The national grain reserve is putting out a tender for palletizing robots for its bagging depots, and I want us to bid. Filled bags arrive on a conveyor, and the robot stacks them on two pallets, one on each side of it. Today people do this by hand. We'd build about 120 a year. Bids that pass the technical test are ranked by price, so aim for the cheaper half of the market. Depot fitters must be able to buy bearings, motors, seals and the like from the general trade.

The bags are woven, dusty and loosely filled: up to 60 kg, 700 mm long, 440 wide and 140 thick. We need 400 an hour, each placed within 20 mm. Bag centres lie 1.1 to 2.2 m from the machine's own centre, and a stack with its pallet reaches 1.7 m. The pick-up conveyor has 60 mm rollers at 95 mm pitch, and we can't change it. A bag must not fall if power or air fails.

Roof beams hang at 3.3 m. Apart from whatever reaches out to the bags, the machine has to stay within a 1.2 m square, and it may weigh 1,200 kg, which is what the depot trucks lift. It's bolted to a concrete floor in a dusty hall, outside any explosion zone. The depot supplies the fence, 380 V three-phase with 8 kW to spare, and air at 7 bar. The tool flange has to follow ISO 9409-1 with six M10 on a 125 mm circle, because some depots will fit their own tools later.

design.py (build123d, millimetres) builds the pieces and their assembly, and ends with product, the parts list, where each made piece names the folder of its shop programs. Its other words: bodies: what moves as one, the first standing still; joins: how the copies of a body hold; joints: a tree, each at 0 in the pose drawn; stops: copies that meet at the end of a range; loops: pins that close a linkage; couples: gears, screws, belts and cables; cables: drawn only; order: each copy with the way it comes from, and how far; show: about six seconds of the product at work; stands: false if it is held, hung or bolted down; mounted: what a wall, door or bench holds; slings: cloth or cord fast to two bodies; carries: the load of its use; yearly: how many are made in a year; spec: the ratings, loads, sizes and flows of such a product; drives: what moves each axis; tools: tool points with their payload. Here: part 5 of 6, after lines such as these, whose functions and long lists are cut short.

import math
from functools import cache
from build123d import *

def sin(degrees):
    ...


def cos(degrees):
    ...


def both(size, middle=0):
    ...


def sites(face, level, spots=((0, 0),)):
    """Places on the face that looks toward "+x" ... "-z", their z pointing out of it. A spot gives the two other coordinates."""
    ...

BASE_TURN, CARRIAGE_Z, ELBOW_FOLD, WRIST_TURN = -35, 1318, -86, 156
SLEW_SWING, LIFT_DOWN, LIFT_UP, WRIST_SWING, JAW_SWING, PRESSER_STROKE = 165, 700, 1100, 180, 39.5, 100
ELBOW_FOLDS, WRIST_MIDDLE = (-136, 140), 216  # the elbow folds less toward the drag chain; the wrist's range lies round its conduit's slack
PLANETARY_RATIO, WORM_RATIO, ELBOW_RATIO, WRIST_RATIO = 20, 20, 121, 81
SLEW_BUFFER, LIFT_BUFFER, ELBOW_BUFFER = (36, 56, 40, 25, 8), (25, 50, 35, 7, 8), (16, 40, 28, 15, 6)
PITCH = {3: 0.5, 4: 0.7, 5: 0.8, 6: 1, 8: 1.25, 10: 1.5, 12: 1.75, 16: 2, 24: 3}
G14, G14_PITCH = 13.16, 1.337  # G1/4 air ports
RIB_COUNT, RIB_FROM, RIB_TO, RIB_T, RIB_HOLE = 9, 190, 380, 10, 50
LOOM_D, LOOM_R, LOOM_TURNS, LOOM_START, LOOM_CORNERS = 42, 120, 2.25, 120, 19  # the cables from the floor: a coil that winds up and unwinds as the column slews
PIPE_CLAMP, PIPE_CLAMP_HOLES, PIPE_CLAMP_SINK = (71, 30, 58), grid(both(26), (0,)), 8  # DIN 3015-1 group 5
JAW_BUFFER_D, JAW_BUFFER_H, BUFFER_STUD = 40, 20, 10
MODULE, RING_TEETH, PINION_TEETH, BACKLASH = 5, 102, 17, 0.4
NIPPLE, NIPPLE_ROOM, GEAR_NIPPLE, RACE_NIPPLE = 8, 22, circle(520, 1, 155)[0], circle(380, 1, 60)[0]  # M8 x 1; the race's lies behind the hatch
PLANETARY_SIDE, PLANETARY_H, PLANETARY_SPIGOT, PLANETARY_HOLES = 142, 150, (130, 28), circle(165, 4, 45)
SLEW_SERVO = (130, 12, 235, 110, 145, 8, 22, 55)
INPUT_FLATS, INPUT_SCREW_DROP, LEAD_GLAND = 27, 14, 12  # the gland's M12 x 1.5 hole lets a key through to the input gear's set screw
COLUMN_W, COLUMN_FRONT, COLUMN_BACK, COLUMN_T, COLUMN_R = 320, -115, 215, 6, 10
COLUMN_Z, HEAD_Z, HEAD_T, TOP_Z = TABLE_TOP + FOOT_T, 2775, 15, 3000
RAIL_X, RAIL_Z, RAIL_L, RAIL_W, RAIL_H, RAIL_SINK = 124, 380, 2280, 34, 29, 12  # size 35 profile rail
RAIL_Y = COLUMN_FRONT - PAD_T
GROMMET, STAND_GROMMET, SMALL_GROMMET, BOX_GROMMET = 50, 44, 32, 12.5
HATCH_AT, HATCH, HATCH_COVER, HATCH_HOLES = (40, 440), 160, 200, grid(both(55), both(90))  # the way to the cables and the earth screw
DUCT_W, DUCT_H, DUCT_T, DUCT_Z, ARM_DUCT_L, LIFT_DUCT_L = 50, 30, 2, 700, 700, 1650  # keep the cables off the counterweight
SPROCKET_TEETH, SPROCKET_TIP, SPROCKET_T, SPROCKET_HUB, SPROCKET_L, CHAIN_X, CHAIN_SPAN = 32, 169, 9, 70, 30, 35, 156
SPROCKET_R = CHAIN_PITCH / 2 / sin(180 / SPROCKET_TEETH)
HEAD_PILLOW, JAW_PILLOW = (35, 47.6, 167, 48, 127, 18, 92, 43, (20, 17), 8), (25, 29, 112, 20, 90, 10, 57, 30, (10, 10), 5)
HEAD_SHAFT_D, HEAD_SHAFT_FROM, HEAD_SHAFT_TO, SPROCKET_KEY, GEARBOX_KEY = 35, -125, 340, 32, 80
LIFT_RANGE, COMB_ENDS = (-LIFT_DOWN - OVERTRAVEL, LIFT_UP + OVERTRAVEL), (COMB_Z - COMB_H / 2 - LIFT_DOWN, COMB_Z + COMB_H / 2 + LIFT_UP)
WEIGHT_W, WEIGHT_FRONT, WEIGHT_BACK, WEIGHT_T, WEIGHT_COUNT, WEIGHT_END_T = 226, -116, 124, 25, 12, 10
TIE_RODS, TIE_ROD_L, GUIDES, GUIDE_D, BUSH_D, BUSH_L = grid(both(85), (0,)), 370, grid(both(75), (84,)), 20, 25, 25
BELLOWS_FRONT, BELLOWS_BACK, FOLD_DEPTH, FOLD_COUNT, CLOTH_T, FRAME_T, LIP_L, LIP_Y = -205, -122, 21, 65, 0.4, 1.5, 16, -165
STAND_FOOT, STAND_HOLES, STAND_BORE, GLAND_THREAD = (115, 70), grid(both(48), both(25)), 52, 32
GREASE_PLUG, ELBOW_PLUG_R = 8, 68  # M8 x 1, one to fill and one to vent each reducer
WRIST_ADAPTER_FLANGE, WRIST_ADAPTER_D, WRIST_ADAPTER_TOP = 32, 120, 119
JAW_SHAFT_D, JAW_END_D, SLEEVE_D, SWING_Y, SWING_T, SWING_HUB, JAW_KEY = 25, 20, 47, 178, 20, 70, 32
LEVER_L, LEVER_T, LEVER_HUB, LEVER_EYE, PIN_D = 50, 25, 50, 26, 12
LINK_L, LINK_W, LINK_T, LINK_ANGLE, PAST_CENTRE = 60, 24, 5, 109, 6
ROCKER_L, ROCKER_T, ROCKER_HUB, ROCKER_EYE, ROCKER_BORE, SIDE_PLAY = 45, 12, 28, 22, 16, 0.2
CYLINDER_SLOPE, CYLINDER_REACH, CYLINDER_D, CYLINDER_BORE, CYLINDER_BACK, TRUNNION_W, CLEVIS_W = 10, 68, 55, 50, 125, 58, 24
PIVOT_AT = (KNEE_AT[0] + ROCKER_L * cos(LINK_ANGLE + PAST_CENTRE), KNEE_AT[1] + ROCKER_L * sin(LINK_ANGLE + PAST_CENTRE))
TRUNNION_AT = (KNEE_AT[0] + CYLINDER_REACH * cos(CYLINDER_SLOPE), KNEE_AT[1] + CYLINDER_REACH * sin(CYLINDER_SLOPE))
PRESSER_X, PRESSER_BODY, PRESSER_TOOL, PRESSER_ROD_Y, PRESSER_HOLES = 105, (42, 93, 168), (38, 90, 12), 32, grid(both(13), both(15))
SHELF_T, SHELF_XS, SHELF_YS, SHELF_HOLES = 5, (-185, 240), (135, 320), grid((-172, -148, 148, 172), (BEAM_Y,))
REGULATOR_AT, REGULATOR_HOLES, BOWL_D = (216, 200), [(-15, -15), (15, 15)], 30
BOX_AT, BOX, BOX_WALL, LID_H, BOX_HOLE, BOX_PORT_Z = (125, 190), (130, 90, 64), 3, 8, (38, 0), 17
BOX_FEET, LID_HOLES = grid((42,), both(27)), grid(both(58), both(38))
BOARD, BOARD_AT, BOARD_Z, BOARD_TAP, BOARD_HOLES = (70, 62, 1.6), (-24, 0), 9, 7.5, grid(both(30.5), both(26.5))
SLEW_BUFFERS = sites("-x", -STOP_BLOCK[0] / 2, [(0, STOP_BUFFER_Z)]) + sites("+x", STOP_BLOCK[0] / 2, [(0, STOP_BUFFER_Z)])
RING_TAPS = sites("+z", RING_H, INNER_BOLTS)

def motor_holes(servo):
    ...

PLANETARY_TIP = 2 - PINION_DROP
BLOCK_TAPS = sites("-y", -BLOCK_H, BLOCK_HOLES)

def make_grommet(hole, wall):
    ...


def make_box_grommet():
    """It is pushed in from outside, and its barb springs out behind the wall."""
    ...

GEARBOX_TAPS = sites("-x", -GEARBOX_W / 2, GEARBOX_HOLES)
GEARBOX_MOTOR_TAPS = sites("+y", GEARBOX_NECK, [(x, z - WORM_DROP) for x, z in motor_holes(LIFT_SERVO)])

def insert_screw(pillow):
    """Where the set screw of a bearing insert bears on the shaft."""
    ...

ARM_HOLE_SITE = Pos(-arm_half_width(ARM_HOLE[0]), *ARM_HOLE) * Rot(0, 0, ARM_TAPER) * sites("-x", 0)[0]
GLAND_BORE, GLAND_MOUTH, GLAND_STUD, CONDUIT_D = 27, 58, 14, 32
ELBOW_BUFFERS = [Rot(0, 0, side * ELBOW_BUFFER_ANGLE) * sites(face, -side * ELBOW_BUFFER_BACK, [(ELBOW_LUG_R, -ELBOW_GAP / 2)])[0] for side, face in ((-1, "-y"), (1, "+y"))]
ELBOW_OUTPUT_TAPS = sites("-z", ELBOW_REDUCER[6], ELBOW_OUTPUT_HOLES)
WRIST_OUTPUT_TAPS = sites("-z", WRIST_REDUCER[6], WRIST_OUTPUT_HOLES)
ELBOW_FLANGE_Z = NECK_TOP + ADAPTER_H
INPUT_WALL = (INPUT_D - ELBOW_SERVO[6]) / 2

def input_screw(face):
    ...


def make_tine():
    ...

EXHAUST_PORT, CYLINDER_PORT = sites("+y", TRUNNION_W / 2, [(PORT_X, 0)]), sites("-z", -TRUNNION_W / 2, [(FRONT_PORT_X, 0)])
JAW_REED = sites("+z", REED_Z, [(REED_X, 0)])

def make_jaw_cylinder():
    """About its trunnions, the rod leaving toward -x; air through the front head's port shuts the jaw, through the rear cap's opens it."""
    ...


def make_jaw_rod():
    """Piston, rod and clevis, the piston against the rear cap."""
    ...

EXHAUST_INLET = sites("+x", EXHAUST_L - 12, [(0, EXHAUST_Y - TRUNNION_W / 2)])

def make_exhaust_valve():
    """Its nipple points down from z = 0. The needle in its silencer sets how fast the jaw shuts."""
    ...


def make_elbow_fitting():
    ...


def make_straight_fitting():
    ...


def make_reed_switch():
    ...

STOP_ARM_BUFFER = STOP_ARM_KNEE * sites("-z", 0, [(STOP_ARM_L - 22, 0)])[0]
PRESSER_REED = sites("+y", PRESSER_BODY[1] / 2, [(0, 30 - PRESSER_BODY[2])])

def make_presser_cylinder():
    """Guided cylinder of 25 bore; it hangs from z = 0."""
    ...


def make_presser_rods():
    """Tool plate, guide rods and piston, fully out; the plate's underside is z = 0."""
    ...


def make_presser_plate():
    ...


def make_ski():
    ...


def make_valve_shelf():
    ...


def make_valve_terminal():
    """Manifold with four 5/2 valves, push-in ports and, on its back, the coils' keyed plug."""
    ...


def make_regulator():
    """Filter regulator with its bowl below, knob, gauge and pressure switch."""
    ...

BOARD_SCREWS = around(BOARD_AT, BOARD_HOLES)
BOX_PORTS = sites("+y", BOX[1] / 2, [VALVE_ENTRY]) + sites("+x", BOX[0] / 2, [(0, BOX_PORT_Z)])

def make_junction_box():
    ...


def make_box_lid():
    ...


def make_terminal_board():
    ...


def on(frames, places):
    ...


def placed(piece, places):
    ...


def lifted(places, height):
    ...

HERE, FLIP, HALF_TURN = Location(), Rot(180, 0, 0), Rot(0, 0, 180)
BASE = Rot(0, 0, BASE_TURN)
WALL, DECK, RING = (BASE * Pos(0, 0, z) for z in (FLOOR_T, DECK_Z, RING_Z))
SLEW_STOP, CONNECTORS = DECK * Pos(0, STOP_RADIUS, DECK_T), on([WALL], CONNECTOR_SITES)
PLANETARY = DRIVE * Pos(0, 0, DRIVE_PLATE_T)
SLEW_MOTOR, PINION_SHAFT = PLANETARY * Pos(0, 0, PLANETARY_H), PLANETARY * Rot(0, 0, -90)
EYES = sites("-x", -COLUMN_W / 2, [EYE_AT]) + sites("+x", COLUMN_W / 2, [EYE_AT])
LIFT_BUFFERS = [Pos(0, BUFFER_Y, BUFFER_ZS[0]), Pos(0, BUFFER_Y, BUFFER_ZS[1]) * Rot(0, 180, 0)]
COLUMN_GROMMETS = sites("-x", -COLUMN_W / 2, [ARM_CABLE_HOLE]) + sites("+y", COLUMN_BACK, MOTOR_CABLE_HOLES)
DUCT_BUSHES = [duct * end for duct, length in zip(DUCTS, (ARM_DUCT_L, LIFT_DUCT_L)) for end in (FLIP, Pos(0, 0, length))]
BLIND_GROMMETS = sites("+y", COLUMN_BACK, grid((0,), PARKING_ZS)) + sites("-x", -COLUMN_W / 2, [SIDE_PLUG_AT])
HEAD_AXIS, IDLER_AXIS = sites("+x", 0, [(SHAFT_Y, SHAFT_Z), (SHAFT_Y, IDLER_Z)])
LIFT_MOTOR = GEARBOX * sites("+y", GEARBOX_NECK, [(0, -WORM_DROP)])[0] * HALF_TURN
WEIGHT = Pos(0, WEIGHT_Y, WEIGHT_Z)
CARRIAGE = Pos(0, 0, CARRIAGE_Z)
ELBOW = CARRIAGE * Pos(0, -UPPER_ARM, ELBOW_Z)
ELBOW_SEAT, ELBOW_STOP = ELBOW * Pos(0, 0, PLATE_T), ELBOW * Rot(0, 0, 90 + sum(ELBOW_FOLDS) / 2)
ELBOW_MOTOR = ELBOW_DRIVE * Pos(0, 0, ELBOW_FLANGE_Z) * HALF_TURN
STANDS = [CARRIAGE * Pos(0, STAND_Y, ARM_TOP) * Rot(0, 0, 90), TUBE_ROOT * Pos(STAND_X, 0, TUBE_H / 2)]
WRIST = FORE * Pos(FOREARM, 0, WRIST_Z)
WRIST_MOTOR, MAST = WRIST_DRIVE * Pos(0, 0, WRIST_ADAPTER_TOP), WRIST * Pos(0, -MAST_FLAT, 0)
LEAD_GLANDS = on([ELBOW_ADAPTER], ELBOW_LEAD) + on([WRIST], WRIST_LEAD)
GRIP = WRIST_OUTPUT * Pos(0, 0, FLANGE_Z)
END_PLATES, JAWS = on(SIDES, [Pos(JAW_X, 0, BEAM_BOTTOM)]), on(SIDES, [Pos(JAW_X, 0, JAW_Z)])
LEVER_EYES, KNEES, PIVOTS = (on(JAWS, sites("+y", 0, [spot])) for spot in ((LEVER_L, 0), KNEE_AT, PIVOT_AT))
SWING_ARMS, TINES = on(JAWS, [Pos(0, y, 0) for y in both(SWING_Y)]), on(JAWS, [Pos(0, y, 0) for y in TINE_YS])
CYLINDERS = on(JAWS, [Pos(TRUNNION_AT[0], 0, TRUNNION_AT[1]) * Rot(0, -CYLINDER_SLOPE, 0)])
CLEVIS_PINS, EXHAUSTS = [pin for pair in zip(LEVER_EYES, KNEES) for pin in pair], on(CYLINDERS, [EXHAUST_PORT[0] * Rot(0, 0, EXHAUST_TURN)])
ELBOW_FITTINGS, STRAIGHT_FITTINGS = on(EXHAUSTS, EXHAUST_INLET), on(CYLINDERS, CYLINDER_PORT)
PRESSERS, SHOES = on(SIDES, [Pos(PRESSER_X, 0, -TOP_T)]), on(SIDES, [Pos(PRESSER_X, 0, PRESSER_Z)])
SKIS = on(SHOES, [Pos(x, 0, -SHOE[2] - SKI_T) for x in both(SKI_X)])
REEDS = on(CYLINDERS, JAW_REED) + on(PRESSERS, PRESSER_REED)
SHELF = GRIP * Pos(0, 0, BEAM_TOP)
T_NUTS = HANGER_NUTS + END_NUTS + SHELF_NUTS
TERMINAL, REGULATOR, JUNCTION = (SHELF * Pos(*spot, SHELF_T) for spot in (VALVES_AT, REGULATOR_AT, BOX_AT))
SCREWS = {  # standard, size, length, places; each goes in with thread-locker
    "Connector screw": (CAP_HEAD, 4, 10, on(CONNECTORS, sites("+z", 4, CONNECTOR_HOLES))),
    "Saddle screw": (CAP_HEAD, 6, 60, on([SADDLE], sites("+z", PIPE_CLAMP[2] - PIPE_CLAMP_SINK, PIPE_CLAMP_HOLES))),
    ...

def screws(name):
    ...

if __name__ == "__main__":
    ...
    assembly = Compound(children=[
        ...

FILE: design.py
        *placed(make_tine(), TINES),  # Tine
        *placed(make_jaw_cylinder(), CYLINDERS),  # Jaw cylinder
        *placed(make_jaw_rod(), CYLINDERS),  # Jaw rod
        *placed(make_exhaust_valve(), EXHAUSTS),  # Exhaust valve
        *placed(make_elbow_fitting(), ELBOW_FITTINGS),  # Elbow fitting
        *placed(make_straight_fitting(), STRAIGHT_FITTINGS),  # Straight fitting
        *placed(make_presser_cylinder(), PRESSERS),  # Presser cylinder
        *placed(make_presser_rods(), SHOES),  # Presser rods
        *placed(make_presser_plate(), SHOES),  # Presser plate
        *placed(make_ski(), SKIS),  # Ski
        *placed(make_reed_switch(), REEDS),  # Reed switch
        SHELF * make_valve_shelf(),  # Valve shelf-1
        TERMINAL * make_valve_terminal(),  # Valve terminal-1
        REGULATOR * make_regulator(),  # Regulator-1
        JUNCTION * make_junction_box(),  # Junction box-1
        JUNCTION * Pos(*BOX_HOLE) * make_grommet(SMALL_GROMMET, SHELF_T),  # Shelf grommet-1
        *placed(make_box_grommet(), on([JUNCTION], BOX_PORTS)),  # Box grommet
        JUNCTION * Pos(*BOARD_AT, BOARD_Z) * make_terminal_board(),  # Terminal board-1
        JUNCTION * Pos(0, 0, BOX[2]) * make_box_lid(),  # Box lid-1

        *screws("Connector screw"),  # Connector screw
        *screws("Saddle screw"),  # Saddle screw
        *screws("Clamp screw"),  # Clamp screw
        *screws("Earth screw"),  # Earth screw
        *screws("Ring screw"),  # Ring screw
        *screws("Turntable screw"),  # Turntable screw
        *screws("Planetary screw"),  # Planetary screw
        *screws("End washer screw"),  # End washer screw
        *screws("Slew motor screw"),  # Slew motor screw
        *screws("Drive plate screw"),  # Drive plate screw
        *screws("Foot screw"),  # Foot screw
        *screws("Foot cover screw"),  # Foot cover screw
        *screws("Hatch screw"),  # Hatch screw
        *screws("Rail screw"),  # Rail screw
        *screws("Switch screw"),  # Switch screw
        *screws("Axle screw"),  # Axle screw
        *screws("Idler screw"),  # Idler screw
        *screws("Jack screw"),  # Jack screw
        *screws("Weight comb screw"),  # Weight comb screw
        *screws("Head plate screw"),  # Head plate screw
        *screws("Guide rod screw"),  # Guide rod screw
        *screws("Sprocket set screw"),  # Sprocket set screw
        *screws("Head insert screw"),  # Head insert screw
        *screws("Head pillow screw"),  # Head pillow screw
        *screws("Gearbox screw"),  # Gearbox screw
        *screws("Torque arm screw"),  # Torque arm screw
        *screws("Lift motor screw"),  # Lift motor screw
        *screws("Cap screw"),  # Cap screw
        *screws("Bellows head screw"),  # Bellows head screw
        *screws("Bellows foot screw"),  # Bellows foot screw
        *screws("Drag bracket screw"),  # Drag bracket screw
        *screws("Fixed link screw"),  # Fixed link screw
        *screws("Moving link screw"),  # Moving link screw
        *screws("Block screw"),  # Block screw
        *screws("Root screw"),  # Root screw
        *screws("Comb screw"),  # Comb screw
        *screws("Skirt screw"),  # Skirt screw
        *screws("Bellows lip screw"),  # Bellows lip screw
        *screws("Elbow case screw"),  # Elbow case screw
        *screws("Adapter screw"),  # Adapter screw
        *screws("Elbow brake screw"),  # Elbow brake screw
        *screws("Wrist brake screw"),  # Wrist brake screw
        *screws("Input set screw"),  # Input set screw
        *screws("Elbow motor screw"),  # Elbow motor screw
        *screws("Stand screw"),  # Stand screw
        *screws("Elbow output screw"),  # Elbow output screw
        *screws("Exit plate screw"),  # Exit plate screw
        *screws("Wrist case screw"),  # Wrist case screw
        *screws("Wrist motor screw"),  # Wrist motor screw
        *screws("Mast screw"),  # Mast screw
        *screws("Wrist output screw"),  # Wrist output screw
        *screws("Tool screw"),  # Tool screw
        *screws("Hanger top screw"),  # Hanger top screw
        *screws("Hanger screw"),  # Hanger screw
        *screws("End plate screw"),  # End plate screw
        *screws("Ear screw"),  # Ear screw
        *screws("Buffer arm screw"),  # Buffer arm screw
        *screws("Jaw pillow screw"),  # Jaw pillow screw
        *screws("Jaw insert screw"),  # Jaw insert screw
        *screws("Lever set screw"),  # Lever set screw
        *screws("Swing arm screw"),  # Swing arm screw
        *screws("Upper tine screw"),  # Upper tine screw
        *screws("Lower tine screw"),  # Lower tine screw
        *screws("Presser screw"),  # Presser screw
        *screws("Presser plate screw"),  # Presser plate screw
        *screws("Ski screw"),  # Ski screw
        *screws("Reed screw"),  # Reed screw
        *screws("Shelf screw"),  # Shelf screw
        *screws("Valve screw"),  # Valve screw
        *screws("Regulator screw"),  # Regulator screw
        *screws("Box screw"),  # Box screw
        *screws("Board screw"),  # Board screw
        *screws("Lid screw"),  # Lid screw
    ])


# ================================================================ pieces
S235, SHEET, C45, ALLOY, STAINLESS = "mild steel S235", "steel DC01", "steel C45", "aluminium 6061-T6", "stainless steel 304"
BLACK, WHITE, YELLOW, TURQUOISE, BLUE, ORANGE = (f"{colour} paint" for colour in ("#17181c", "#e4e4e8", "#fcd000", "#45cdee", "#0f4aa8", "#f9a825"))
ZINC, BLACKENED, BRIGHT, PLASTIC, RUBBER = "zinc steel", "blackened steel", "aluminium", "black plastic", "black rubber"

MADE = {  # material and finish: how many of each piece
    (S235, BLACK): {"Floor plate": 1, "Plinth wall": 1, "Plinth rear wall": 1, "Base rib": RIB_COUNT, "Seat ring": 1, "Deck": 1, "Slew stop": 1,
                    "Weight plate": WEIGHT_COUNT, "Weight end plate": 2, "Weight upright": 1},
    (S235, WHITE): {"Turntable": 1, "Turntable skirt": 1, "Slew dog": 1, "Slew drive plate": 1, "Foot plate": 1, "Column left": 1, "Column right": 1, "Gusset": 4, "Cover post": 4, "Rail pad": 2,
                    "Arm duct": 1, "Lift duct": 1, "Idler pad": 2, "Jack lug": 2, "Eye pad": 2, "Head lug": 4, "Buffer bracket": 2, "Gearbox plate": 1, "Head plate": 1, "Mast": 1, "Mast arm": 1, "Mast gusset": 1},
    (SHEET, WHITE): {"Hatch cover": 2},
    (SHEET, YELLOW): {"Cap": 1, "Foot cover": 2},
    (S235, TURQUOISE): {"Carriage plate": 1, "Carriage skirt": 2, "Root plate": 1, "Arm bottom": 1, "Arm left": 1, "Arm right": 1, "Arm top": 1, "Drag plate": 1, "Drag bracket": 1,
                        "Elbow housing": 1, "Elbow floor": 1, "Elbow stop": 1, "Elbow lug": 1, "Forearm hub": 1, "Hub plate": 1, "Forearm root": 1, "Forearm crank": 1, "Forearm end": 1,
                        "Housing ring": 1, "Stiffener": 1, "Wrist housing": 1, "Wrist floor": 1},
    (S235, ZINC): {"Idler bracket": 2, "Idler spacer": 2, "Gearbox spacer": 1, "Chain keeper": 1, "Weight keeper": 1, "Trunnion ear": 4, "Buffer arm": 4},
    (C45, ZINC): {"Jaw lever": 2, "Toggle link": 4, "Rocker": 2},
    (S235, BLACKENED): {"Ski": 4},
    ("alloy steel 42CrMo4", "steel"): {"Pinion": 1},
    (C45, BLACKENED): {"End washer": 2, "Sprocket": 2, "Idler": 2, "Chain comb": 2},
    (C45, "steel"): {"Idler axle": 1, "Clevis pin": 4, "Rocker axle": 2},
    ("hardened shaft steel", "steel"): {"Head shaft": 1, "Guide rod": 2, "Jaw shaft": 2},
    ("acetal (POM)", "white plastic"): {"Guide bush": 4},
    (STAINLESS, "stainless steel"): {"Stand foot": 2, "Conduit stand": 2, "Exit plate": 2},
    (ALLOY, BLUE): {"Elbow neck": 1, "Elbow adapter": 1, "Wrist adapter": 1},
    (ALLOY, BLACK): {"Wrist flange": 1},
    (ALLOY, ORANGE): {"Swing arm": 4},
    (ALLOY, BRIGHT): {"Top plate": 1, "Centring ring": 1, "Hanger": 4, "End plate": 2, "Upper bar": 2, "Lower bar": 2, "Tine": len(TINES), "Presser plate": 2, "Valve shelf": 1},
    ("aluminium 6063-T6", BRIGHT): {"Beam": 2},
    ("FR4", "green plastic"): {"Terminal board": 1},
}


def xyz(place, point=(0, 0, 0)):
    return [round(v, 6) for v in (place * Pos(*point)).position]


def heading(place, way=(0, 0, 1)):
    return [round(v, 8) + 0 for v in (place * Pos(*way)).position - place.position]


def threads(places, d, depth, pitch=None, male=False):
    return [{"male": male, "d": d, "pitch": pitch or PITCH[d], "from": xyz(place), "to": xyz(place, (0, 0, -depth))} for place in places]


def stud(d, length, pitch=None):
    return threads([HERE], d, length, pitch, male=True)


SLEWING_RING = "four-point ball slewing ring 520 x 320 x 56, outer teeth m5 z102, sealed"
PLANETARY_UNIT, WORM_UNIT = f"planetary reducer 142, taper roller bearings for 12.5 kN on the shaft, ratio {PLANETARY_RATIO}", f"worm gearbox size 090, ratio {WORM_RATIO}, hollow output 35"
ELBOW_UNIT, WRIST_UNIT = f"cycloidal reducer, 80E class, for a tilting moment of 2,156 N m, ratio {ELBOW_RATIO}", f"cycloidal reducer, 20E class, ratio {WRIST_RATIO}"
SLEW_SERVO_UNIT, LIFT_SERVO_UNIT, ELBOW_SERVO_UNIT, WRIST_SERVO_UNIT = (
    f"servo motor {size}, absolute encoder, thermal protector" for size in ("130, 380 V 2.3 kW, 24 V brake", "130, 380 V 3 kW, 24 V brake", "110, 380 V 1 kW", "80, 380 V 750 W"))
HEAD_BEARING, JAW_BEARING = "pillow block bearing UCP207", "pillow block bearing KP005"
JAW_UNIT, PRESSER_UNIT = "double-acting air cylinder 50 x 50 with trunnions and clevis", "guided air cylinder 25 x 100"
ELBOW_BRAKE_UNIT, WRIST_BRAKE_UNIT = (f"spring-applied hollow-shaft brake 24 V {rating}" for rating in ("12 W, 5 N m", "8 W, 2.5 N m"))


def crush_buffer(size, grams):
    d, height, stroke, kilonewtons, screw = size
    return (2, f"crush buffer {d} x {height}, {kilonewtons} kN over {stroke} mm, with M{screw} stud", "steel", BLACKENED, grams, stud(screw, BUFFER_STUD))


BOUGHT = {  # count, what it is sold as, material, finish, grams, threads
    "Slew buffer": crush_buffer(SLEW_BUFFER, 130), "Lift buffer": crush_buffer(LIFT_BUFFER, 55), "Elbow buffer": crush_buffer(ELBOW_BUFFER, 30),
    "Jaw buffer": (4, f"rubber buffer {JAW_BUFFER_D} x {JAW_BUFFER_H} with M8 stud", "rubber", RUBBER, 42, stud(8, BUFFER_STUD)),
    "Power connector": (1, "heavy-duty connector 16B, bulkhead housing with coded modular insert, 500 V, 12 contacts 40 A, 16 contacts 10 A and earth", "aluminium", "grey paint", 260),
    "Signal connector": (1, "heavy-duty connector 16B, bulkhead housing with coded insert, 72 contacts 10 A", "aluminium", "grey paint", 220),
    "Earth lug": (2, "crimp ring terminal M6 for an earth wire of 4 mm2", "copper", "chrome", 2),
    "Earth washer": (2, "toothed lock washer DIN 6797 M6", "spring steel", ZINC, 0.4),
    "Air inlet": (1, "bulkhead push-in union 10, M16", "brass", "chrome", 45, stud(16, 20)),
    "Cable saddle": (1, f"pipe clamp DIN 3015-1 for {LOOM_D}, counterbored", "PP", PLASTIC, 60),
    "Cable clamp": (1, f"pipe clamp DIN 3015-1 for {LOOM_D}, with M6 inserts", "PP", PLASTIC, 70, threads(sites("+z", 0, PIPE_CLAMP_HOLES), 6, 12)),
    "Grease nipple": (2, "grease nipple DIN 71412 A M8 x 1", "steel", ZINC, 4, stud(NIPPLE, 5.5, 1)),
    "Diamond pin": (2, "diamond locating pin 10 m6 x 24 with collar, hardened", "steel", "steel", 14),
    "Ring outer": (1, SLEWING_RING, "steel", BLACKENED, 25000),

    "Ring inner": (1, SLEWING_RING, "steel", BLACKENED, 16500, threads(RING_TAPS, 16, 32)),
    "Planetary case": (1, PLANETARY_UNIT, "steel", "aluminium", 11000, threads(sites("-z", 0, PLANETARY_HOLES), 10, 24) + threads(sites("+z", PLANETARY_H, motor_holes(SLEW_SERVO)), 8, 18)),
    "Planetary input": (1, PLANETARY_UNIT, "steel", "steel", 600),
    "Planetary output": (1, PLANETARY_UNIT, "steel", "steel", 4900, threads(sites("-z", PLANETARY_TIP), 10, 26)),
    "Slew motor": (1, SLEW_SERVO_UNIT, "steel", BLACK, 10500),
    "Slew rotor": (1, SLEW_SERVO_UNIT, "steel", "steel", 3600),
    "Rail": (2, f"roller profile rail 35 x {RAIL_L}", "steel", "steel", 14400),
    "Rail block": (4, "roller runner block 35, narrow and high", "steel", "steel", 1750, threads(BLOCK_TAPS, 8, 13)),
    "Eye bolt": (2, "lifting eye bolt DIN 580 M24", "steel", ZINC, 830, stud(24, 36)),
    "Eye washer": (2, "plain washer 25 x 44 x 4", "steel", ZINC, 32),
    "Limit switch": (4, "inductive limit switch 24 V, flat, range 8 mm, normally closed", "PBT", PLASTIC, 15),
    "Grommet": (4, "rubber grommet 50 x 6", "rubber", RUBBER, 8),
    "Blind grommet": (3, "blind rubber grommet 26 x 6", "rubber", RUBBER, 5),
    "Duct bush": (4, "ribbed cable bush for tube 50 x 30 x 2", "HDPE", PLASTIC, 3),
    "Stand grommet": (2, "rubber grommet 44 x 3", "rubber", RUBBER, 6),
    "Exit grommet": (2, "rubber grommet 32 x 3", "rubber", RUBBER, 4),
    "Shelf grommet": (1, "rubber grommet 32 x 5", "rubber", RUBBER, 5),
    "Box grommet": (2, "barbed rubber grommet 12.5 x 3", "rubber", RUBBER, 1),
    "Gearbox case": (1, WORM_UNIT, "aluminium", "aluminium", 7000, threads(GEARBOX_TAPS, 10, 18) + threads(GEARBOX_MOTOR_TAPS, 8, 18)),
    "Worm wheel": (1, WORM_UNIT, "steel", "steel", 4400),
    "Worm": (1, WORM_UNIT, "steel", "steel", 1700),
    "Torque arm": (1, "torque arm with rubber bush, for worm gearbox size 090", "steel", ZINC, 1300),
    "Lift motor": (1, LIFT_SERVO_UNIT, "steel", BLACK, 12000),
    "Lift rotor": (1, LIFT_SERVO_UNIT, "steel", "steel", 5000),
    "Sprocket key": (2, f"parallel key DIN 6885 10 x 8 x {SPROCKET_KEY}", "steel", "steel", 19),
    "Gearbox key": (1, f"parallel key DIN 6885 10 x 8 x {GEARBOX_KEY}", "steel", "steel", 49),
    "Lever key": (2, f"parallel key DIN 6885 8 x 7 x {JAW_KEY}", "steel", "steel", 8),
    "Head pillow block": (2, HEAD_BEARING, "cast iron", "#2f5d50 paint", 1200),
    "Head pillow washer": (4, "heavy washer DIN 7349 13 x 30 x 6", "steel", ZINC, 27),
    "Head insert": (2, HEAD_BEARING, "steel", "steel", 350, threads(lifted(insert_screw(HEAD_PILLOW), 7.8), 8, 7.8)),
    "Chain": (2, f"roller chain 10B-1, {2 * CHAIN_SPAN + SPROCKET_TEETH} links with connecting link, one of a matched pair", "steel", BLACKENED, 5100),
    "Bush ring": (4, "retaining ring DIN 471 25 x 1.2", "spring steel", BLACKENED, 2),
    "Lower bellows": (1, f"pleated way cover 335 x 83, {FOLD_COUNT} folds, 2,050 open, 90 closed", "fabric", "black fabric", 1200),
    "Upper bellows": (1, f"pleated way cover 335 x 83, {FOLD_COUNT} folds, 2,050 open, 90 closed", "fabric", "black fabric", 1200),
    "Drag chain": (1, "drag chain 25 x 75, R113, with end links and strain relief", "PA6", PLASTIC, 700),
    "Elbow reducer": (1, ELBOW_UNIT, "steel", "steel", 4900),
    "Elbow output": (1, ELBOW_UNIT, "steel", "steel", 8200, threads(ELBOW_OUTPUT_TAPS, 12, 22)),
    "Elbow input": (1, ELBOW_UNIT, "steel", "steel", 850, threads(input_screw(ELBOW_FLANGE_Z), 5, INPUT_WALL)),
    "Elbow brake": (1, ELBOW_BRAKE_UNIT, "steel", BLACKENED, 560),
    "Elbow brake disc": (1, ELBOW_BRAKE_UNIT, "steel", "steel", 50),
    "Lead gland": (2, "cable gland M12 x 1.5", "PA6", PLASTIC, 4, stud(LEAD_GLAND, 8, 1.5)),
    "Sealing cap": (2, "sealing cap 30 x 8, NBR on steel", "rubber", RUBBER, 8),
    "Elbow motor": (1, ELBOW_SERVO_UNIT, "steel", BLACK, 3900),
    "Elbow rotor": (1, ELBOW_SERVO_UNIT, "steel", "steel", 1100),
    "Shaft seal": (2, "radial shaft seal 30 x 47 x 7, NBR", "rubber", RUBBER, 6),
    "Grease plug": (4, "taper screw plug DIN 906 M8 x 1, coated with sealant", "steel", ZINC, 2, stud(GREASE_PLUG, GREASE_PLUG, 1)),
    "Conduit gland": (2, "conduit gland M32, straight", "PA6", PLASTIC, 40, stud(GLAND_THREAD, GLAND_STUD, 1.5)),
    "Angled gland": (1, "conduit gland M32, 45 degrees", "PA6", PLASTIC, 55, stud(GLAND_THREAD, GLAND_STUD, 1.5)),
    "Low gland": (1, "conduit gland M32, 90 degree bend", "PA6", PLASTIC, 65, stud(GLAND_THREAD, GLAND_STUD, 1.5)),
    "Cable tie": (2, "cable tie 4.6 x 200", "PA6", PLASTIC, 1),
    "Gland nut": (4, "gland lock nut M32 x 1.5", "PA6", PLASTIC, 5, threads(sites("+z", 7), GLAND_THREAD, 7, 1.5)),
    "Wrist reducer": (1, WRIST_UNIT, "steel", "steel", 2000),
    "Wrist output": (1, WRIST_UNIT, "steel", "steel", 2700, threads(WRIST_OUTPUT_TAPS, 8, 22)),
    "Wrist input": (1, WRIST_UNIT, "steel", "steel", 600, threads(input_screw(WRIST_ADAPTER_TOP), 5, INPUT_WALL)),
    "Wrist brake": (1, WRIST_BRAKE_UNIT, "steel", BLACKENED, 270),
    "Wrist brake disc": (1, WRIST_BRAKE_UNIT, "steel", "steel", 22),
    "Wrist motor": (1, WRIST_SERVO_UNIT, "steel", "aluminium", 1800),
    "Wrist rotor": (1, WRIST_SERVO_UNIT, "steel", "steel", 650),
    "Beam cap": (4, "end cap for profile 30 x 60, with barbed pins", "PA6", PLASTIC, 7),
    "T-nut": (len(T_NUTS), "T-slot nut M6, slot 8", "steel", ZINC, 8, threads(sites("+z", -0.4), 6, 5.5)),
    "Jaw pillow block": (4, JAW_BEARING, "zinc", "aluminium", 190),
    "Jaw insert": (4, JAW_BEARING, "steel", "steel", 110, threads(lifted(insert_screw(JAW_PILLOW), 5.6), 5, 5.6)),
    "Expanding sleeve": (4, "keyless locking assembly 20 x 47", "steel", "steel", 230),
    "Jaw cylinder": (2, JAW_UNIT, "aluminium", "aluminium", 650, threads(EXHAUST_PORT + CYLINDER_PORT, G14, 10, G14_PITCH) + threads(JAW_REED, 3, 3.8)),
    "Jaw rod": (2, JAW_UNIT, "steel", "chrome", 480),
    "Exhaust valve": (2, "quick exhaust valve G1/4 with lockable exhaust throttle and silencer", "aluminium", PLASTIC, 90, stud(G14, 8, G14_PITCH) + threads(EXHAUST_INLET, G14, 10, G14_PITCH)),
    "Elbow fitting": (2, "push-in elbow G1/4 for tube 8", "PBT", "white plastic", 20, stud(G14, 8, G14_PITCH)),
    "Straight fitting": (2, "push-in fitting G1/4 for tube 8", "brass", "chrome", 22, stud(G14, 8, G14_PITCH)),
    "Presser cylinder": (2, PRESSER_UNIT, "aluminium", "aluminium", 1400, threads(sites("+z", 0, PRESSER_HOLES), 6, 15) + threads(PRESSER_REED, 3, 5)),
    "Presser rods": (2, PRESSER_UNIT, "steel", "chrome", 900, threads(sites("-z", 0, PRESSER_HOLES), 6, PRESSER_TOOL[2])),
    "Reed switch": (4, "reed switch 24 V 100 mA for cylinders, two-core cable", "PBT", PLASTIC, 2),
    "Valve terminal": (1, "valve terminal, four detented 5/2 valves with exhaust throttles, coils 24 V 1 W", "aluminium", "aluminium", 950),
    "Regulator": (1, "filter regulator G1/4 with reverse flow, gauge and 24 V pressure switch", "zinc", PLASTIC, 380, threads(sites("-z", 0, REGULATOR_HOLES), 4, 10)),
    "Junction box": (1, "junction box 130 x 90 x 72 with threaded inserts", "ABS", "#d8d9dc plastic", 150, threads(sites("+z", BOARD_Z, BOARD_SCREWS), 3, BOARD_TAP) + threads(sites("+z", BOX[2], LID_HOLES), 4, 11)),
    "Box lid": (1, "lid of the junction box", "ABS", "#d8d9dc plastic", 55),
}
STANDARD = {
    "Drive plate washer": (4, "ISO7089 M12"), "Idler washer": (4, "ISO7089 M8"), "Jack nut": (2, "ISO4032 M8"),
    "Idler inner ring": (2, "BEARING 6205"), "Idler outer ring": (2, "BEARING 6205"),
    "Tie rod": (2, f"ROD M16x{TIE_ROD_L}"), "Tie nut": (4, "ISO7040 M16"), "Link nut": (8, "ISO7040 M6"),
    "Elbow O-ring": (1, "ORING 186x2"), "Wrist O-ring": (1, "ORING 101x2"), "Elbow face ring": (1, "ORING 36x2"), "Wrist face ring": (1, "ORING 36x2"),
    "Foot dowel": (1, "ISO2338 10x24"), "Root dowel": (1, "ISO2338 10x24"), "Tool dowel": (1, "ISO2338 10x24"),
    "E-clip": (4, "DIN6799 9"), "Jaw pillow washer": (8, "ISO7089 M8"), "Buffer arm washer": (8, "ISO7089 M6"),
    **{name: (len(places), f"{standard} M{size}x{length}") for name, (standard, size, length, places) in SCREWS.items()},
}
COUNT = {**{name: n for group in MADE.values() for name, n in group.items()}, **{name: row[0] for name, row in {**BOUGHT, **STANDARD}.items()}}
PIECES = {
    **{name: {"folder": name.lower().replace(" ", "_"), "material": material, "finish": finish} for (material, finish), group in MADE.items() for name in group},
    **{name: dict(zip(("bought", "material", "finish", "grams", "threads"), row[1:])) for name, row in {**BOUGHT, **STANDARD}.items()},
}
PIECES["Bush ring"]["flexible"] = True


def each(*names):
    """The copies meant by names such as "Rail" (all) or "Rail-2"."""
    return [copy for name in names for copy in ([f"{name}-{k + 1}" for k in range(COUNT[name])] if name in COUNT else [name])]


def some(name, *numbers):
    return [f"{name}-{k}" for k in numbers]


def half(k, *names):
    """Of pieces that come in two like sets, the first (1) or the second (2)."""
    return [copy for name in names for copy in each(name)[(k - 1) * COUNT[name] // 2:k * COUNT[name] // 2]]


def joined(how, piece, *others):
    return [[copy, piece, how] for copy in each(*others)]


def paired(how, names, others):
    return [[a, b, how] for a, b in zip(each(*names), each(*others))]


# ================================================================ bodies and joints
PAIR = (1, 2)
EARTHING = ("Earth lug", "Earth washer", "Earth screw")
ON_EACH_ARM = ("Lead gland", "Shaft seal", "Grease plug", "Stand foot", "Conduit stand", "Stand grommet", "Stand screw", "Conduit gland")
BODIES = {
    "base": each("Floor plate", "Plinth wall", "Plinth rear wall", "Base rib", "Seat ring", "Deck", "Slew stop", "Slew buffer", "Power connector", "Signal connector",
                 "Connector screw", "Air inlet", "Cable saddle", "Saddle screw", "Ring outer", "Ring screw", *half(1, *EARTHING)),
    "column": each("Ring inner", "Turntable", "Turntable skirt", "Slew dog", "Turntable screw", "Slew drive plate", "Drive plate washer", "Drive plate screw", "Planetary case", "Planetary screw",
                   "Slew motor", "Slew motor screw", "Foot plate", "Foot screw", "Column left", "Column right", "Gusset", "Foot cover", "Foot cover screw", "Rail pad", "Rail", "Rail screw",
                   "Eye pad", "Eye washer", "Eye bolt", "Head lug", "Buffer bracket", "Lift buffer", "Limit switch", "Switch screw", *some("Grommet", 1, 2, 3), "Head plate", "Head plate screw", "Cap",
                   "Cap screw", "Gearbox plate", "Torque arm", "Torque arm screw", "Gearbox case", "Gearbox screw", "Lift motor", "Lift motor screw", "Head pillow block", "Head pillow screw", "Idler axle",
                   "Idler inner ring", "Idler spacer", "Idler bracket", "Axle screw", "Idler washer", "Idler screw", "Chain", "Guide rod", "Guide rod screw", "Lower bellows", "Upper bellows",
                   "Bellows head screw", "Bellows foot screw", "Drag bracket", "Drag bracket screw", "Drag chain", "Fixed link screw", "Cable clamp", "Clamp screw", "Foot dowel", *half(1, "Link nut"),
                   "Hatch cover", "Hatch screw", "Arm duct", "Lift duct", "Duct bush", "Idler pad", "Head pillow washer", *half(2, *EARTHING),
                   "Grease nipple", "Diamond pin-1", "Cover post", "Blind grommet", "Jack lug", "Jack screw", "Jack nut"),
    "pinion": each("Planetary output", "Pinion", "End washer-1", "End washer screw-1"),
    "slew rotor": each("Slew rotor", "Planetary input"),
    "head shaft": each("Head shaft", "Sprocket key", "Gearbox key", "Sprocket", "Sprocket set screw", "Head insert", "Head insert screw", "Worm wheel", "Gearbox spacer", "End washer-2", "End washer screw-2"),
    "lift rotor": each("Lift rotor", "Worm"),
    **{f"idler {k}": half(k, "Idler", "Idler outer ring") for k in PAIR},
    "counterweight": each("Weight end plate", "Weight plate", "Weight upright", "Guide bush", "Bush ring", "Tie rod", "Tie nut", "Chain comb-2", "Weight keeper", "Weight comb screw"),
    "carriage": each("Rail block", "Carriage plate", "Block screw", "Carriage skirt", "Skirt screw", "Bellows lip screw", "Chain comb-1", "Chain keeper", "Comb screw", "Root plate", "Root screw",
                     "Arm bottom", "Arm left", "Arm right", "Arm top", "Drag plate", "Moving link screw", "Grommet-4", "Elbow housing", "Elbow floor", "Elbow stop", "Elbow buffer", "Elbow reducer",
                     "Elbow O-ring", "Elbow neck", "Elbow case screw", "Elbow adapter", "Adapter screw", "Elbow motor", "Elbow motor screw", "Gland nut-1",
                     "Root dowel", "Diamond pin-2", "Housing ring", "Elbow brake", "Elbow brake screw", *half(2, "Link nut"), *half(1, *ON_EACH_ARM)),
    "elbow rotor": each("Elbow rotor", "Elbow input", "Elbow brake disc", "Input set screw-1"),
    "forearm": each("Elbow output", "Elbow output screw", "Forearm hub", "Hub plate", "Elbow lug", "Forearm root", "Forearm crank", "Forearm end", "Wrist housing", "Wrist floor", "Exit plate",
                    "Exit plate screw", "Exit grommet", "Wrist reducer", "Wrist O-ring", "Wrist adapter", "Wrist case screw", "Wrist motor", "Wrist motor screw", "Mast", "Mast arm",
                    "Mast screw", "Mast gusset", "Cable tie", "Stiffener", "Elbow face ring", "Sealing cap-1", "Wrist brake", "Wrist brake screw", "Angled gland", *some("Gland nut", 2, 3), *half(2, *ON_EACH_ARM)),
    "wrist rotor": each("Wrist rotor", "Wrist input", "Wrist brake disc", "Input set screw-2"),
    "gripper": each("Wrist output", "Wrist flange", "Wrist output screw", "Tool dowel", "Top plate", "Centring ring", "Tool screw", "Hanger", "Hanger top screw", "Hanger screw", "Beam", "Beam cap", "T-nut",
                    "End plate", "End plate screw", "Trunnion ear", "Ear screw", "Buffer arm", "Buffer arm screw", "Jaw buffer", "Jaw pillow block", "Jaw pillow screw", "Presser cylinder",
                    "Presser screw", *half(2, "Reed switch", "Reed screw"), "Valve shelf", "Shelf screw", "Valve terminal", "Valve screw", "Regulator", "Regulator screw", "Junction box",
                    "Box screw", "Terminal board", "Board screw", "Box lid", "Lid screw", "Shelf grommet", "Box grommet", "Low gland", "Gland nut-4", "Jaw pillow washer", "Buffer arm washer",
                    "Wrist face ring", "Sealing cap-2"),
    **{f"jaw {k}": half(k, "Jaw shaft", "Jaw insert", "Jaw insert screw", "Lever key", "Jaw lever", "Lever set screw", "Swing arm", "Expanding sleeve",
                        "Swing arm screw", "Upper bar", "Lower bar", "Tine", "Upper tine screw", "Lower tine screw") for k in PAIR},
    **{f"rocker {k}": half(k, "Rocker", "Rocker axle") for k in PAIR},
    **{f"link {k}": half(k, "Toggle link", "Clevis pin", "E-clip") for k in PAIR},
    **{f"cylinder {k}": half(k, "Jaw cylinder", "Exhaust valve", "Elbow fitting", "Straight fitting") + [f"Reed switch-{k}", f"Reed screw-{k}"] for k in PAIR},
    **{f"rod {k}": half(k, "Jaw rod") for k in PAIR},
    **{f"presser {k}": half(k, "Presser rods", "Presser plate", "Presser plate screw", "Ski", "Ski screw") for k in PAIR},
}

IN_EACH_HALF, ON_EACH_HALF = ("Eye pad", "Head lug"), ("Rail pad", "Idler pad", "Jack lug")
JOINS = [
    *joined("weld", "Floor plate-1", "Plinth wall", "Plinth rear wall", "Base rib"),
    *joined("weld", "Deck-1", "Plinth wall", "Plinth rear wall", "Seat ring", "Slew stop"),
    *joined("weld", "Seat ring-1", "Base rib"), *joined("weld", "Plinth wall-1", "Plinth rear wall"),
    *joined("weld", "Turntable-1", "Turntable skirt", "Slew dog"),
    *joined("weld", "Foot plate-1", "Column left", "Column right", "Gusset", "Cover post"),
    *joined("weld", "Column left-1", "Column right", "Arm duct", *half(2, "Gusset"), *half(1, *IN_EACH_HALF, *ON_EACH_HALF)),
    *joined("weld", "Column right-1", "Lift duct", "Gearbox plate", "Buffer bracket", *half(1, "Gusset"), *half(2, *IN_EACH_HALF, *ON_EACH_HALF)),
    *joined("weld", "Weight end plate-2", "Weight upright"),
    *joined("weld", "Root plate-1", "Arm bottom", "Arm left", "Arm right", "Arm top"),
    *joined("weld", "Arm left-1", "Arm bottom", "Arm top", "Drag plate"), *joined("weld", "Arm right-1", "Arm bottom", "Arm top"),
    *joined("weld", "Elbow housing-1", "Arm bottom", "Arm left", "Arm right", "Arm top", "Elbow floor", "Housing ring"), *joined("weld", "Forearm hub-1", "Stiffener"),
    *joined("weld", "Elbow floor-1", "Elbow stop"), *joined("weld", "Hub plate-1", "Forearm hub", "Elbow lug"),
    *paired("weld", ["Forearm hub", "Forearm root", "Forearm crank", "Forearm end", "Wrist housing"], ["Forearm root", "Forearm crank", "Forearm end", "Wrist housing", "Wrist floor"]),
    *paired("weld", ["Conduit stand", "Mast"], ["Stand foot", "Mast arm"]), *joined("weld", "Mast gusset-1", "Mast", "Mast arm"), *joined("tie", "Mast-1", "Cable tie"),
    *joined("press", "Turntable-1", "Foot dowel", "Diamond pin-1"), *joined("press", "Carriage plate-1", "Root dowel", "Diamond pin-2"), *joined("press", "Top plate-1", "Centring ring"),
    *joined("press", "Arm duct-1", *half(1, "Duct bush")), *joined("press", "Lift duct-1", *half(2, "Duct bush")),
    *paired("snap", ["Bush ring"], ["Guide bush"]), *joined("snap", "Junction box-1", "Box grommet"), *joined("snap", "Column left-1", "Blind grommet"),
    *paired("press", ["Idler outer ring", "Shaft seal", "Tool dowel"], ["Idler", "Elbow neck", "Wrist adapter", "Wrist flange"]),
    *paired("press", ["Sealing cap", "Rocker axle"], ["Hub plate", "Wrist flange", "Rocker"]),
    *[join for k in PAIR for join in joined("press", f"Weight end plate-{k}", *half(k, "Guide bush")) + joined("press", f"Beam-{k}", *half(k, "Beam cap"))],
    *paired("press", ["Expanding sleeve"], ["Swing arm"]), *[join for k in PAIR for join in joined("press", f"Jaw shaft-{k}", *half(k, "Expanding sleeve"))],
]


def joint(name, kind, on_body, place, way=(0, 0, 1), span=None, moves=None):
    return {"name": name, "type": kind, "on": on_body, "moves": moves or name, "at": xyz(place), "axis": heading(place, way), **({"range": list(span)} if span else {})}


def open_knee():
    """Where the toggle's knee stands when the jaw is open."""
    x, y = LEVER_L * cos(JAW_SWING) - PIVOT_AT[0], LEVER_L * sin(JAW_SWING) - PIVOT_AT[1]
    span = math.hypot(x, y)
    angle = math.degrees(math.atan2(y, x) - math.acos((ROCKER_L ** 2 + span ** 2 - LINK_L ** 2) / (2 * ROCKER_L * span)))
    return (PIVOT_AT[0] + ROCKER_L * cos(angle), PIVOT_AT[1] + ROCKER_L * sin(angle))


ROD_STROKE = round(math.dist(TRUNNION_AT, open_knee()) - CYLINDER_REACH, 1)
JOINTS = [
    joint("slew", "hinge", "base", RING, span=both(SLEW_SWING, BASE_TURN), moves="column"),
    joint("lift", "slide", "column", CARRIAGE * Pos(0, RAIL_Y, 0), span=LIFT_RANGE, moves="carriage"),
    joint("elbow", "hinge", "carriage", ELBOW, span=[fold - ELBOW_FOLD for fold in ELBOW_FOLDS], moves="forearm"),
    joint("wrist", "hinge", "forearm", WRIST, span=both(WRIST_SWING, WRIST_MIDDLE - WRIST_TURN), moves="gripper"),
    joint("pinion", "hinge", "column", PLANETARY), joint("slew rotor", "hinge", "column", SLEW_MOTOR),
    joint("head shaft", "hinge", "column", HEAD_AXIS), joint("lift rotor", "hinge", "column", LIFT_MOTOR),
    joint("counterweight", "slide", "column", WEIGHT, span=(-LIFT_RANGE[1], -LIFT_RANGE[0])),
    joint("elbow rotor", "hinge", "carriage", ELBOW_MOTOR), joint("wrist rotor", "hinge", "forearm", WRIST_MOTOR),
    *[joint(f"idler {k}", "hinge", "column", IDLER_AXIS * Pos(0, 0, z)) for k, z in zip(PAIR, (CHAIN_X, -CHAIN_X))],
    *[joint(f"jaw {k}", "hinge", "gripper", place, (0, -1, 0), (-0.2, JAW_SWING)) for k, place in zip(PAIR, JAWS)],
    *[joint(f"rocker {k}", "hinge", "gripper", place, (0, 0, -1), (-60, 0)) for k, place in zip(PAIR, PIVOTS)],
    *[joint(f"link {k}", "hinge", f"rocker {k}", place, (0, 0, -1), (0, 102)) for k, place in zip(PAIR, KNEES)],
    *[joint(f"cylinder {k}", "hinge", "gripper", place, (0, -1, 0), (-15, 5)) for k, place in zip(PAIR, CYLINDERS)],
    *[joint(f"rod {k}", "slide", f"cylinder {k}", place, (-1, 0, 0), (0, ROD_STROKE)) for k, place in zip(PAIR, CYLINDERS)],
    *[joint(f"presser {k}", "slide", "gripper", place, span=(0, PRESSER_STROKE)) for k, place in zip(PAIR, PRESSERS)],
]

CHAIN_FEED = math.radians(SPROCKET_R)  # mm of chain for a degree of the head shaft
COUPLES = [
    {"follows": "pinion", "drive": "slew", "ratio": RING_TEETH / PINION_TEETH, "between": ["Pinion-1", "Ring outer-1"], "planet": True},
    {"follows": "slew rotor", "drive": "pinion", "ratio": PLANETARY_RATIO, "between": ["Planetary input-1", "Planetary output-1"], "unit": True},
    *[{"follows": "head shaft", "drive": "lift", "ratio": -1 / CHAIN_FEED, "between": [f"Sprocket-{k}", "Chain comb-1"], "belt": f"Chain-{k}"} for k in PAIR],
    *[{"follows": "counterweight", "drive": "head shaft", "ratio": CHAIN_FEED, "between": ["Chain comb-2", f"Sprocket-{k}"], "belt": f"Chain-{k}"} for k in PAIR],
    *[{"follows": f"idler {k}", "drive": "head shaft", "between": [f"Idler-{k}", f"Sprocket-{k}"], "belt": f"Chain-{k}"} for k in PAIR],
    {"follows": "lift rotor", "drive": "head shaft", "ratio": WORM_RATIO, "between": ["Worm-1", "Worm wheel-1"], "unit": True},
    {"follows": "elbow rotor", "drive": "elbow", "ratio": ELBOW_RATIO, "between": ["Elbow input-1", "Elbow output-1"], "unit": True},
    {"follows": "wrist rotor", "drive": "wrist", "ratio": WRIST_RATIO, "between": ["Wrist input-1", "Wrist output-1"], "unit": True},
]

DRIVES = [
    {"joint": "slew", "by": ["Slew motor-1", "Slew rotor-1"], "rated": 1600, "peak": 3000, "speed": 75, "brake": True},
    {"joint": "lift", "by": ["Lift motor-1", "Lift rotor-1"], "rated": 2800, "peak": 6000, "speed": 800, "brake": True},
    {"joint": "elbow", "by": ["Elbow motor-1", "Elbow rotor-1"], "rated": 410, "peak": 1000, "speed": 120, "brake": True},
    {"joint": "wrist", "by": ["Wrist motor-1", "Wrist rotor-1"], "rated": 150, "peak": 410, "speed": 220, "brake": True},
    *[{"joint": f"rod {k}", "by": [f"Jaw cylinder-{k}", f"Jaw rod-{k}"], "rated": 1110, "peak": 1110, "speed": 150} for k in PAIR],
    *[{"joint": f"presser {k}", "by": [f"Presser cylinder-{k}", f"Presser rods-{k}"], "rated": 240, "peak": 240, "speed": 300} for k in PAIR],
]


# ================================================================ order of assembly
UP, DOWN, LEFT, RIGHT, FRONT, BACK = (0, 0, 1), (0, 0, -1), (-1, 0, 0), (1, 0, 0), (0, -1, 0), (0, 1, 0)


def first(*names):
    return {"put": each(*names)}


def put(way, travel, *names, frame=HERE):
    return {"put": each(*names), "from": heading(frame, way), "travel": travel}


def put_along(moves, *names, frame=HERE):
    return {"put": each(*names), "path": [heading(frame, move) for move in moves]}


def group(name, *steps):
    return {"group": name, "steps": list(steps)}


def fit(copies, places, travel):
    """Each copy comes in along its own axis; those that share a direction go in one step."""
    ways = {}
    for copy, place in zip(copies, places):
        ways.setdefault(tuple(heading(place)), []).append(copy)
    return [{"put": together, "from": list(way), "travel": travel} for way, together in ways.items()]


def screw_in(name, which=None, reach=0):
    _, size, length, places = SCREWS[name]
    copies = which or each(name)
    return fit(copies, [places[each(name).index(copy)] for copy in copies], length + size + 2 + reach)


def duct_bush(copy, place):
    """The lower ones go in through the hatch, the upper ones on a rod from the column's open top."""
    x, y, z = xyz(place)
    by_hatch, by_top = [(0, 0, HATCH_AT[1] - z), (0, HATCH_AT[0] - y, 0), (COLUMN_W - x, 0, 0)], [(0, 0, 20), (-x, -y, 0), (0, 0, TOP_Z - z)]
    return put_along(by_top if z > DUCT_Z else by_hatch, copy)


def stand(k):
    return [group(f"stand {k}", first(f"Stand foot-{k}"), put(UP, 20, f"Conduit stand-{k}"), put(DOWN, 15, f"Stand grommet-{k}"), put(UP, 30, f"Conduit gland-{k}"),
                  put_along([(0, 0, -15), (80, 0, 0)], f"Gland nut-{k}", frame=STANDS[k - 1])),
            put(UP, 30, f"@stand {k}"), *screw_in("Stand screw", half(k, "Stand screw"))]


def jaw(k):
    """An end plate with its cylinder, toggle, shaft and swing arms, built on the bench."""
    frame, mine = JAWS[k - 1], lambda *names: half(k, *names)
    near, far = ({name: mine(name)[end] for name in ("Jaw pillow block", "Jaw insert", "Swing arm", "Expanding sleeve", "Trunnion ear", "Toggle link")} for end in (0, 1))
    eye_pin, knee_pin = ([put(BACK, 45, pin, frame=frame), put(LEFT, 20, clip, frame=frame)] for pin, clip in zip(mine("Clevis pin"), mine("E-clip")))
    return [
        group(f"jaw shaft {k}", first(*mine("Jaw shaft")), put(RIGHT, 15, *mine("Lever key"), frame=frame), put(BACK, 220, *mine("Jaw lever"), frame=frame),
              put(FRONT, 80, near["Jaw pillow block"], near["Jaw insert"], frame=frame), put(BACK, 80, far["Jaw pillow block"], far["Jaw insert"], frame=frame),
              *screw_in("Lever set screw", mine("Lever set screw")), *screw_in("Jaw insert screw", mine("Jaw insert screw"))),
        group(f"rocker {k}", first(*mine("Rocker axle")), put(BACK, 50, *mine("Rocker"), frame=frame)),
        group(f"jaw cylinder {k}", first(*mine("Jaw cylinder", "Jaw rod")), *fit(mine("Exhaust valve"), [EXHAUSTS[k - 1]], 15), *fit(mine("Elbow fitting"), [ELBOW_FITTINGS[k - 1]], 15),
              *fit(mine("Straight fitting"), [STRAIGHT_FITTINGS[k - 1]], 15), *fit([f"Reed switch-{k}"], [REEDS[k - 1]], 10), *screw_in("Reed screw", [f"Reed screw-{k}"]),
              put(LEFT, 50, f"@rocker {k}", frame=frame), put(FRONT, 25, near["Toggle link"], frame=frame), put(BACK, 25, far["Toggle link"], frame=frame), *knee_pin,
              put(FRONT, 25, near["Trunnion ear"], frame=frame), put(BACK, 25, far["Trunnion ear"], frame=frame)),
        group(f"jaw unit {k}", first(*mine("End plate")), put(UP, 60, f"@jaw cylinder {k}"), *screw_in("Ear screw", mine("Ear screw")),
              put(DOWN, 120, f"@jaw shaft {k}"), put(DOWN, 70, *mine("Jaw pillow washer")), *screw_in("Jaw pillow screw", mine("Jaw pillow screw"), 30), *eye_pin,
              put(UP, 60, *mine("Buffer arm")), put(UP, 10, *mine("Buffer arm washer")), *screw_in("Buffer arm screw", mine("Buffer arm screw")),
              put(UP, 15, *mine("Jaw buffer"), frame=frame * STOP_ARM_BUFFER),
              put(FRONT, 40, near["Swing arm"], frame=frame), put(BACK, 40, far["Swing arm"], frame=frame),
              put(FRONT, 40, near["Expanding sleeve"], frame=frame), put(BACK, 40, far["Expanding sleeve"], frame=frame)),
    ]


def drive_head(k, arm):
    """Brake and motor on the elbow's or the wrist's adapter; the input gear's set screw is reached before the gland goes in."""
    return [put(UP, 70, f"{arm} brake", f"{arm} brake disc"), *screw_in(f"{arm} brake screw", reach=30), put(UP, 60, f"{arm} motor", f"{arm} rotor"), *screw_in(f"{arm} motor screw"),
            *screw_in("Input set screw", [f"Input set screw-{k}"], 45), put(UP, 15, f"Lead gland-{k}", frame=LEAD_GLANDS[k - 1])]


def rake(k):
    """The tines on their two bars, screwed to the swing arms."""
    frame, mine = JAWS[k - 1], lambda *names: half(k, *names)
    return [group(f"rake {k}", first(*mine("Lower bar")), put(LEFT, 80, *mine("Tine"), frame=frame), *screw_in("Lower tine screw", mine("Lower tine screw"), 80),
                  put(RIGHT, 30, *mine("Upper bar"), frame=frame), *screw_in("Upper tine screw", mine("Upper tine screw"))),
            put_along([(-10, 0, 0), (0, 0, -200)], f"@rake {k}", frame=frame), *screw_in("Swing arm screw", mine("Swing arm screw"))]


def shoe(k):
    mine = lambda *names: half(k, *names)
    return [put(DOWN, 20, *mine("Presser plate")), *screw_in("Presser plate screw", mine("Presser plate screw")), put(DOWN, 70, *mine("Ski")), *screw_in("Ski screw", mine("Ski screw"))]


FAR_NUTS = [nut for nut, place in zip(each("T-nut"), T_NUTS) if xyz(GRIP.inverse() * place)[1] > 0]
ORDER = [
    first("Floor plate"), put(UP, 120, "Base rib"), put(UP, 120, "Plinth wall"), put(UP, 120, "Plinth rear wall"), put(UP, 40, "Seat ring"), put(UP, 40, "Deck"), put(UP, 40, "Slew stop"),
    *fit(each("Slew buffer"), on([SLEW_STOP], SLEW_BUFFERS), 15), put(BACK, 90, "Power connector", "Signal connector", "Air inlet", frame=BASE), *screw_in("Connector screw"),
    *[put(UP, 140, copy) for copy in half(1, *EARTHING)], put(UP, 140, "Cable saddle"), *screw_in("Saddle screw", reach=80),
    put(UP, 70, "Ring outer", "Ring inner"), *screw_in("Ring screw"),
    group("turntable", first("Turntable"), put(DOWN, 60, "Turntable skirt"), put(DOWN, 60, "Slew dog"), put(DOWN, 60, "Cable clamp"), *screw_in("Clamp screw")),
    put(UP, 80, "@turntable"), *screw_in("Turntable screw"), put(UP, 30, "Foot dowel", "Diamond pin-1", "Grease nipple"),
    group("slew drive", first("Planetary case", "Planetary input", "Planetary output"), put(DOWN, 90, "Slew drive plate"), *screw_in("Planetary screw"), put(DOWN, 80, "Pinion"),
          put(DOWN, 20, "End washer-1"), *screw_in("End washer screw", ["End washer screw-1"]), put(UP, 70, "Slew motor", "Slew rotor"), *screw_in("Slew motor screw")),
    put(UP, 110, "@slew drive"), put(UP, 10, "Drive plate washer"), *screw_in("Drive plate screw"),

    group("left half", first("Column left"), put(RIGHT, 170, "Arm duct", *half(1, *IN_EACH_HALF))),
    group("right half", first("Column right"), put(LEFT, 170, "Lift duct", *half(2, *IN_EACH_HALF))),
    group("column", first("Foot plate"), put(UP, 40, "@left half"), put(RIGHT, 200, "@right half"), put(RIGHT, 60, *half(1, "Gusset"), "Gearbox plate"), put(LEFT, 60, *half(2, "Gusset")),
          put(UP, 100, "Cover post"), put(FRONT, 80, *ON_EACH_HALF, "Buffer bracket")),
    put(UP, 40, "@column"), *screw_in("Foot screw", reach=80), put(UP, 100, "Foot cover"), *screw_in("Foot cover screw"),
    *[put_along([(0, 0, 200), (100, 0, 0)], copy) for copy in half(2, *EARTHING)],  # through the hatch
    *[duct_bush(copy, place) for copy, place in zip(each("Duct bush"), DUCT_BUSHES)],
    *fit(each("Eye washer"), EYES, 15), *fit(each("Eye bolt"), EYES, 45), *fit(some("Grommet", 1, 2, 3), COLUMN_GROMMETS, 15), *fit(each("Blind grommet"), BLIND_GROMMETS, 15),
    put(FRONT, 40, "Rail"), *screw_in("Rail screw"), put(FRONT, 60, "Limit switch"), *screw_in("Switch screw"), *fit(each("Lift buffer"), LIFT_BUFFERS, 15), put(UP, 1800, "Rail block"),
    *[group(f"idler {k}", first(f"Idler-{k}"), put(way, 25, *half(k, "Idler inner ring", "Idler outer ring"))) for k, way in zip(PAIR, (LEFT, RIGHT))],
    group("idlers", first("Idler axle"), put(RIGHT, 40, "@idler 1"), put(LEFT, 40, "@idler 2"), put(RIGHT, 20, "Idler spacer-1"), put(LEFT, 20, "Idler spacer-2"),
          put(RIGHT, 20, "Idler bracket-1"), put(LEFT, 20, "Idler bracket-2"), *screw_in("Axle screw")),
    put(FRONT, 220, "@idlers"), put(FRONT, 10, "Idler washer"), *screw_in("Idler screw"), put(UP, 20, "Jack nut"), *screw_in("Jack screw"),
    group("weight head", first("Weight end plate-2"), put(UP, 20, "Weight upright"), put(UP, 35, *half(2, "Guide bush")), put(DOWN, 25, *half(2, "Bush ring"))),
    group("counterweight", first("Weight end plate-1"), put(DOWN, 35, *half(1, "Guide bush")), put(UP, 25, *half(1, "Bush ring")),
          *[put(UP, 40, plate) for plate in each("Weight plate")], put(UP, 20, "@weight head"), put(UP, 450, "Tie rod"), put(DOWN, 30, *half(1, "Tie nut")), put(UP, 30, *half(2, "Tie nut"))),
    put(UP, 2600, "Guide rod"), put(UP, 1420, "@counterweight"), put(UP, 170, "Head plate"), *screw_in("Head plate screw"), *screw_in("Guide rod screw"),
    group("head shaft", first("Head shaft"), put(BACK, 15, "Sprocket key"), put(RIGHT, 320, "Sprocket-1"), put(LEFT, 110, "Sprocket-2"), *screw_in("Sprocket set screw"),
          put(RIGHT, 280, "Head pillow block-1", "Head insert-1"), put(LEFT, 70, "Head pillow block-2", "Head insert-2"), *screw_in("Head insert screw"),
          put(RIGHT, 230, "Gearbox spacer"), put(BACK, 15, "Gearbox key")),
    put(UP, 200, "@head shaft"), put(UP, 80, "Head pillow washer"), *screw_in("Head pillow screw"),
    group("gearbox", first("Gearbox case", "Worm wheel", "Worm"), put(LEFT, 20, "Torque arm"), *screw_in("Gearbox screw")),
    put(RIGHT, 170, "@gearbox"), *screw_in("Torque arm screw"), put(RIGHT, 20, "End washer-2"), *screw_in("End washer screw", ["End washer screw-2"]),

    # The counterweight rests on its parking bar. The chains are led over the sprockets and closed by their connecting links while both clamps are still open.
    put(BACK, 270, "Chain comb-2"), put(FRONT, 60, "Chain keeper"), {"put": each("Chain"), "in_place": "threaded"},
    put(BACK, 220, "Weight keeper"), *screw_in("Weight comb screw", reach=180), put(FRONT, 60, "Chain comb-1"),
    group("carriage plate", first("Carriage plate"), put(FRONT, 30, "Root dowel", "Diamond pin-2")),
    put(FRONT, 40, "@carriage plate"), *screw_in("Block screw"), put(LEFT, 20, "Carriage skirt-1"), put(RIGHT, 20, "Carriage skirt-2"), *screw_in("Skirt screw"),

    group("upper arm", first("Arm bottom"), put(UP, 40, "Arm left"), put(UP, 40, "Arm right"), put(UP, 40, "Arm top"), put(BACK, 40, "Root plate"), put(FRONT, 60, "Elbow housing"),
          put(UP, 60, "Housing ring"), put(DOWN, 30, "Elbow floor"), put(DOWN, 30, "Elbow stop"), put(LEFT, 40, "Drag plate"), *fit(["Grommet-4"], [ARM_HOLE_SITE], 15)),
    put(FRONT, 40, "@upper arm"), *screw_in("Root screw"), *screw_in("Comb screw"), *fit(each("Elbow buffer"), on([ELBOW_STOP], ELBOW_BUFFERS), 15),
    put(UP, 160, "Elbow reducer", "Elbow output", "Elbow input"), put(UP, 170, "Elbow O-ring"),
    group("elbow neck", first("Elbow neck"), put(DOWN, 45, "Shaft seal-1"), put(UP, 15, *half(1, "Grease plug"))),
    put(UP, 180, "@elbow neck"), *screw_in("Elbow case screw"), put(UP, 60, "Elbow adapter"), *screw_in("Adapter screw"),
    *drive_head(1, "Elbow"), *stand(1),
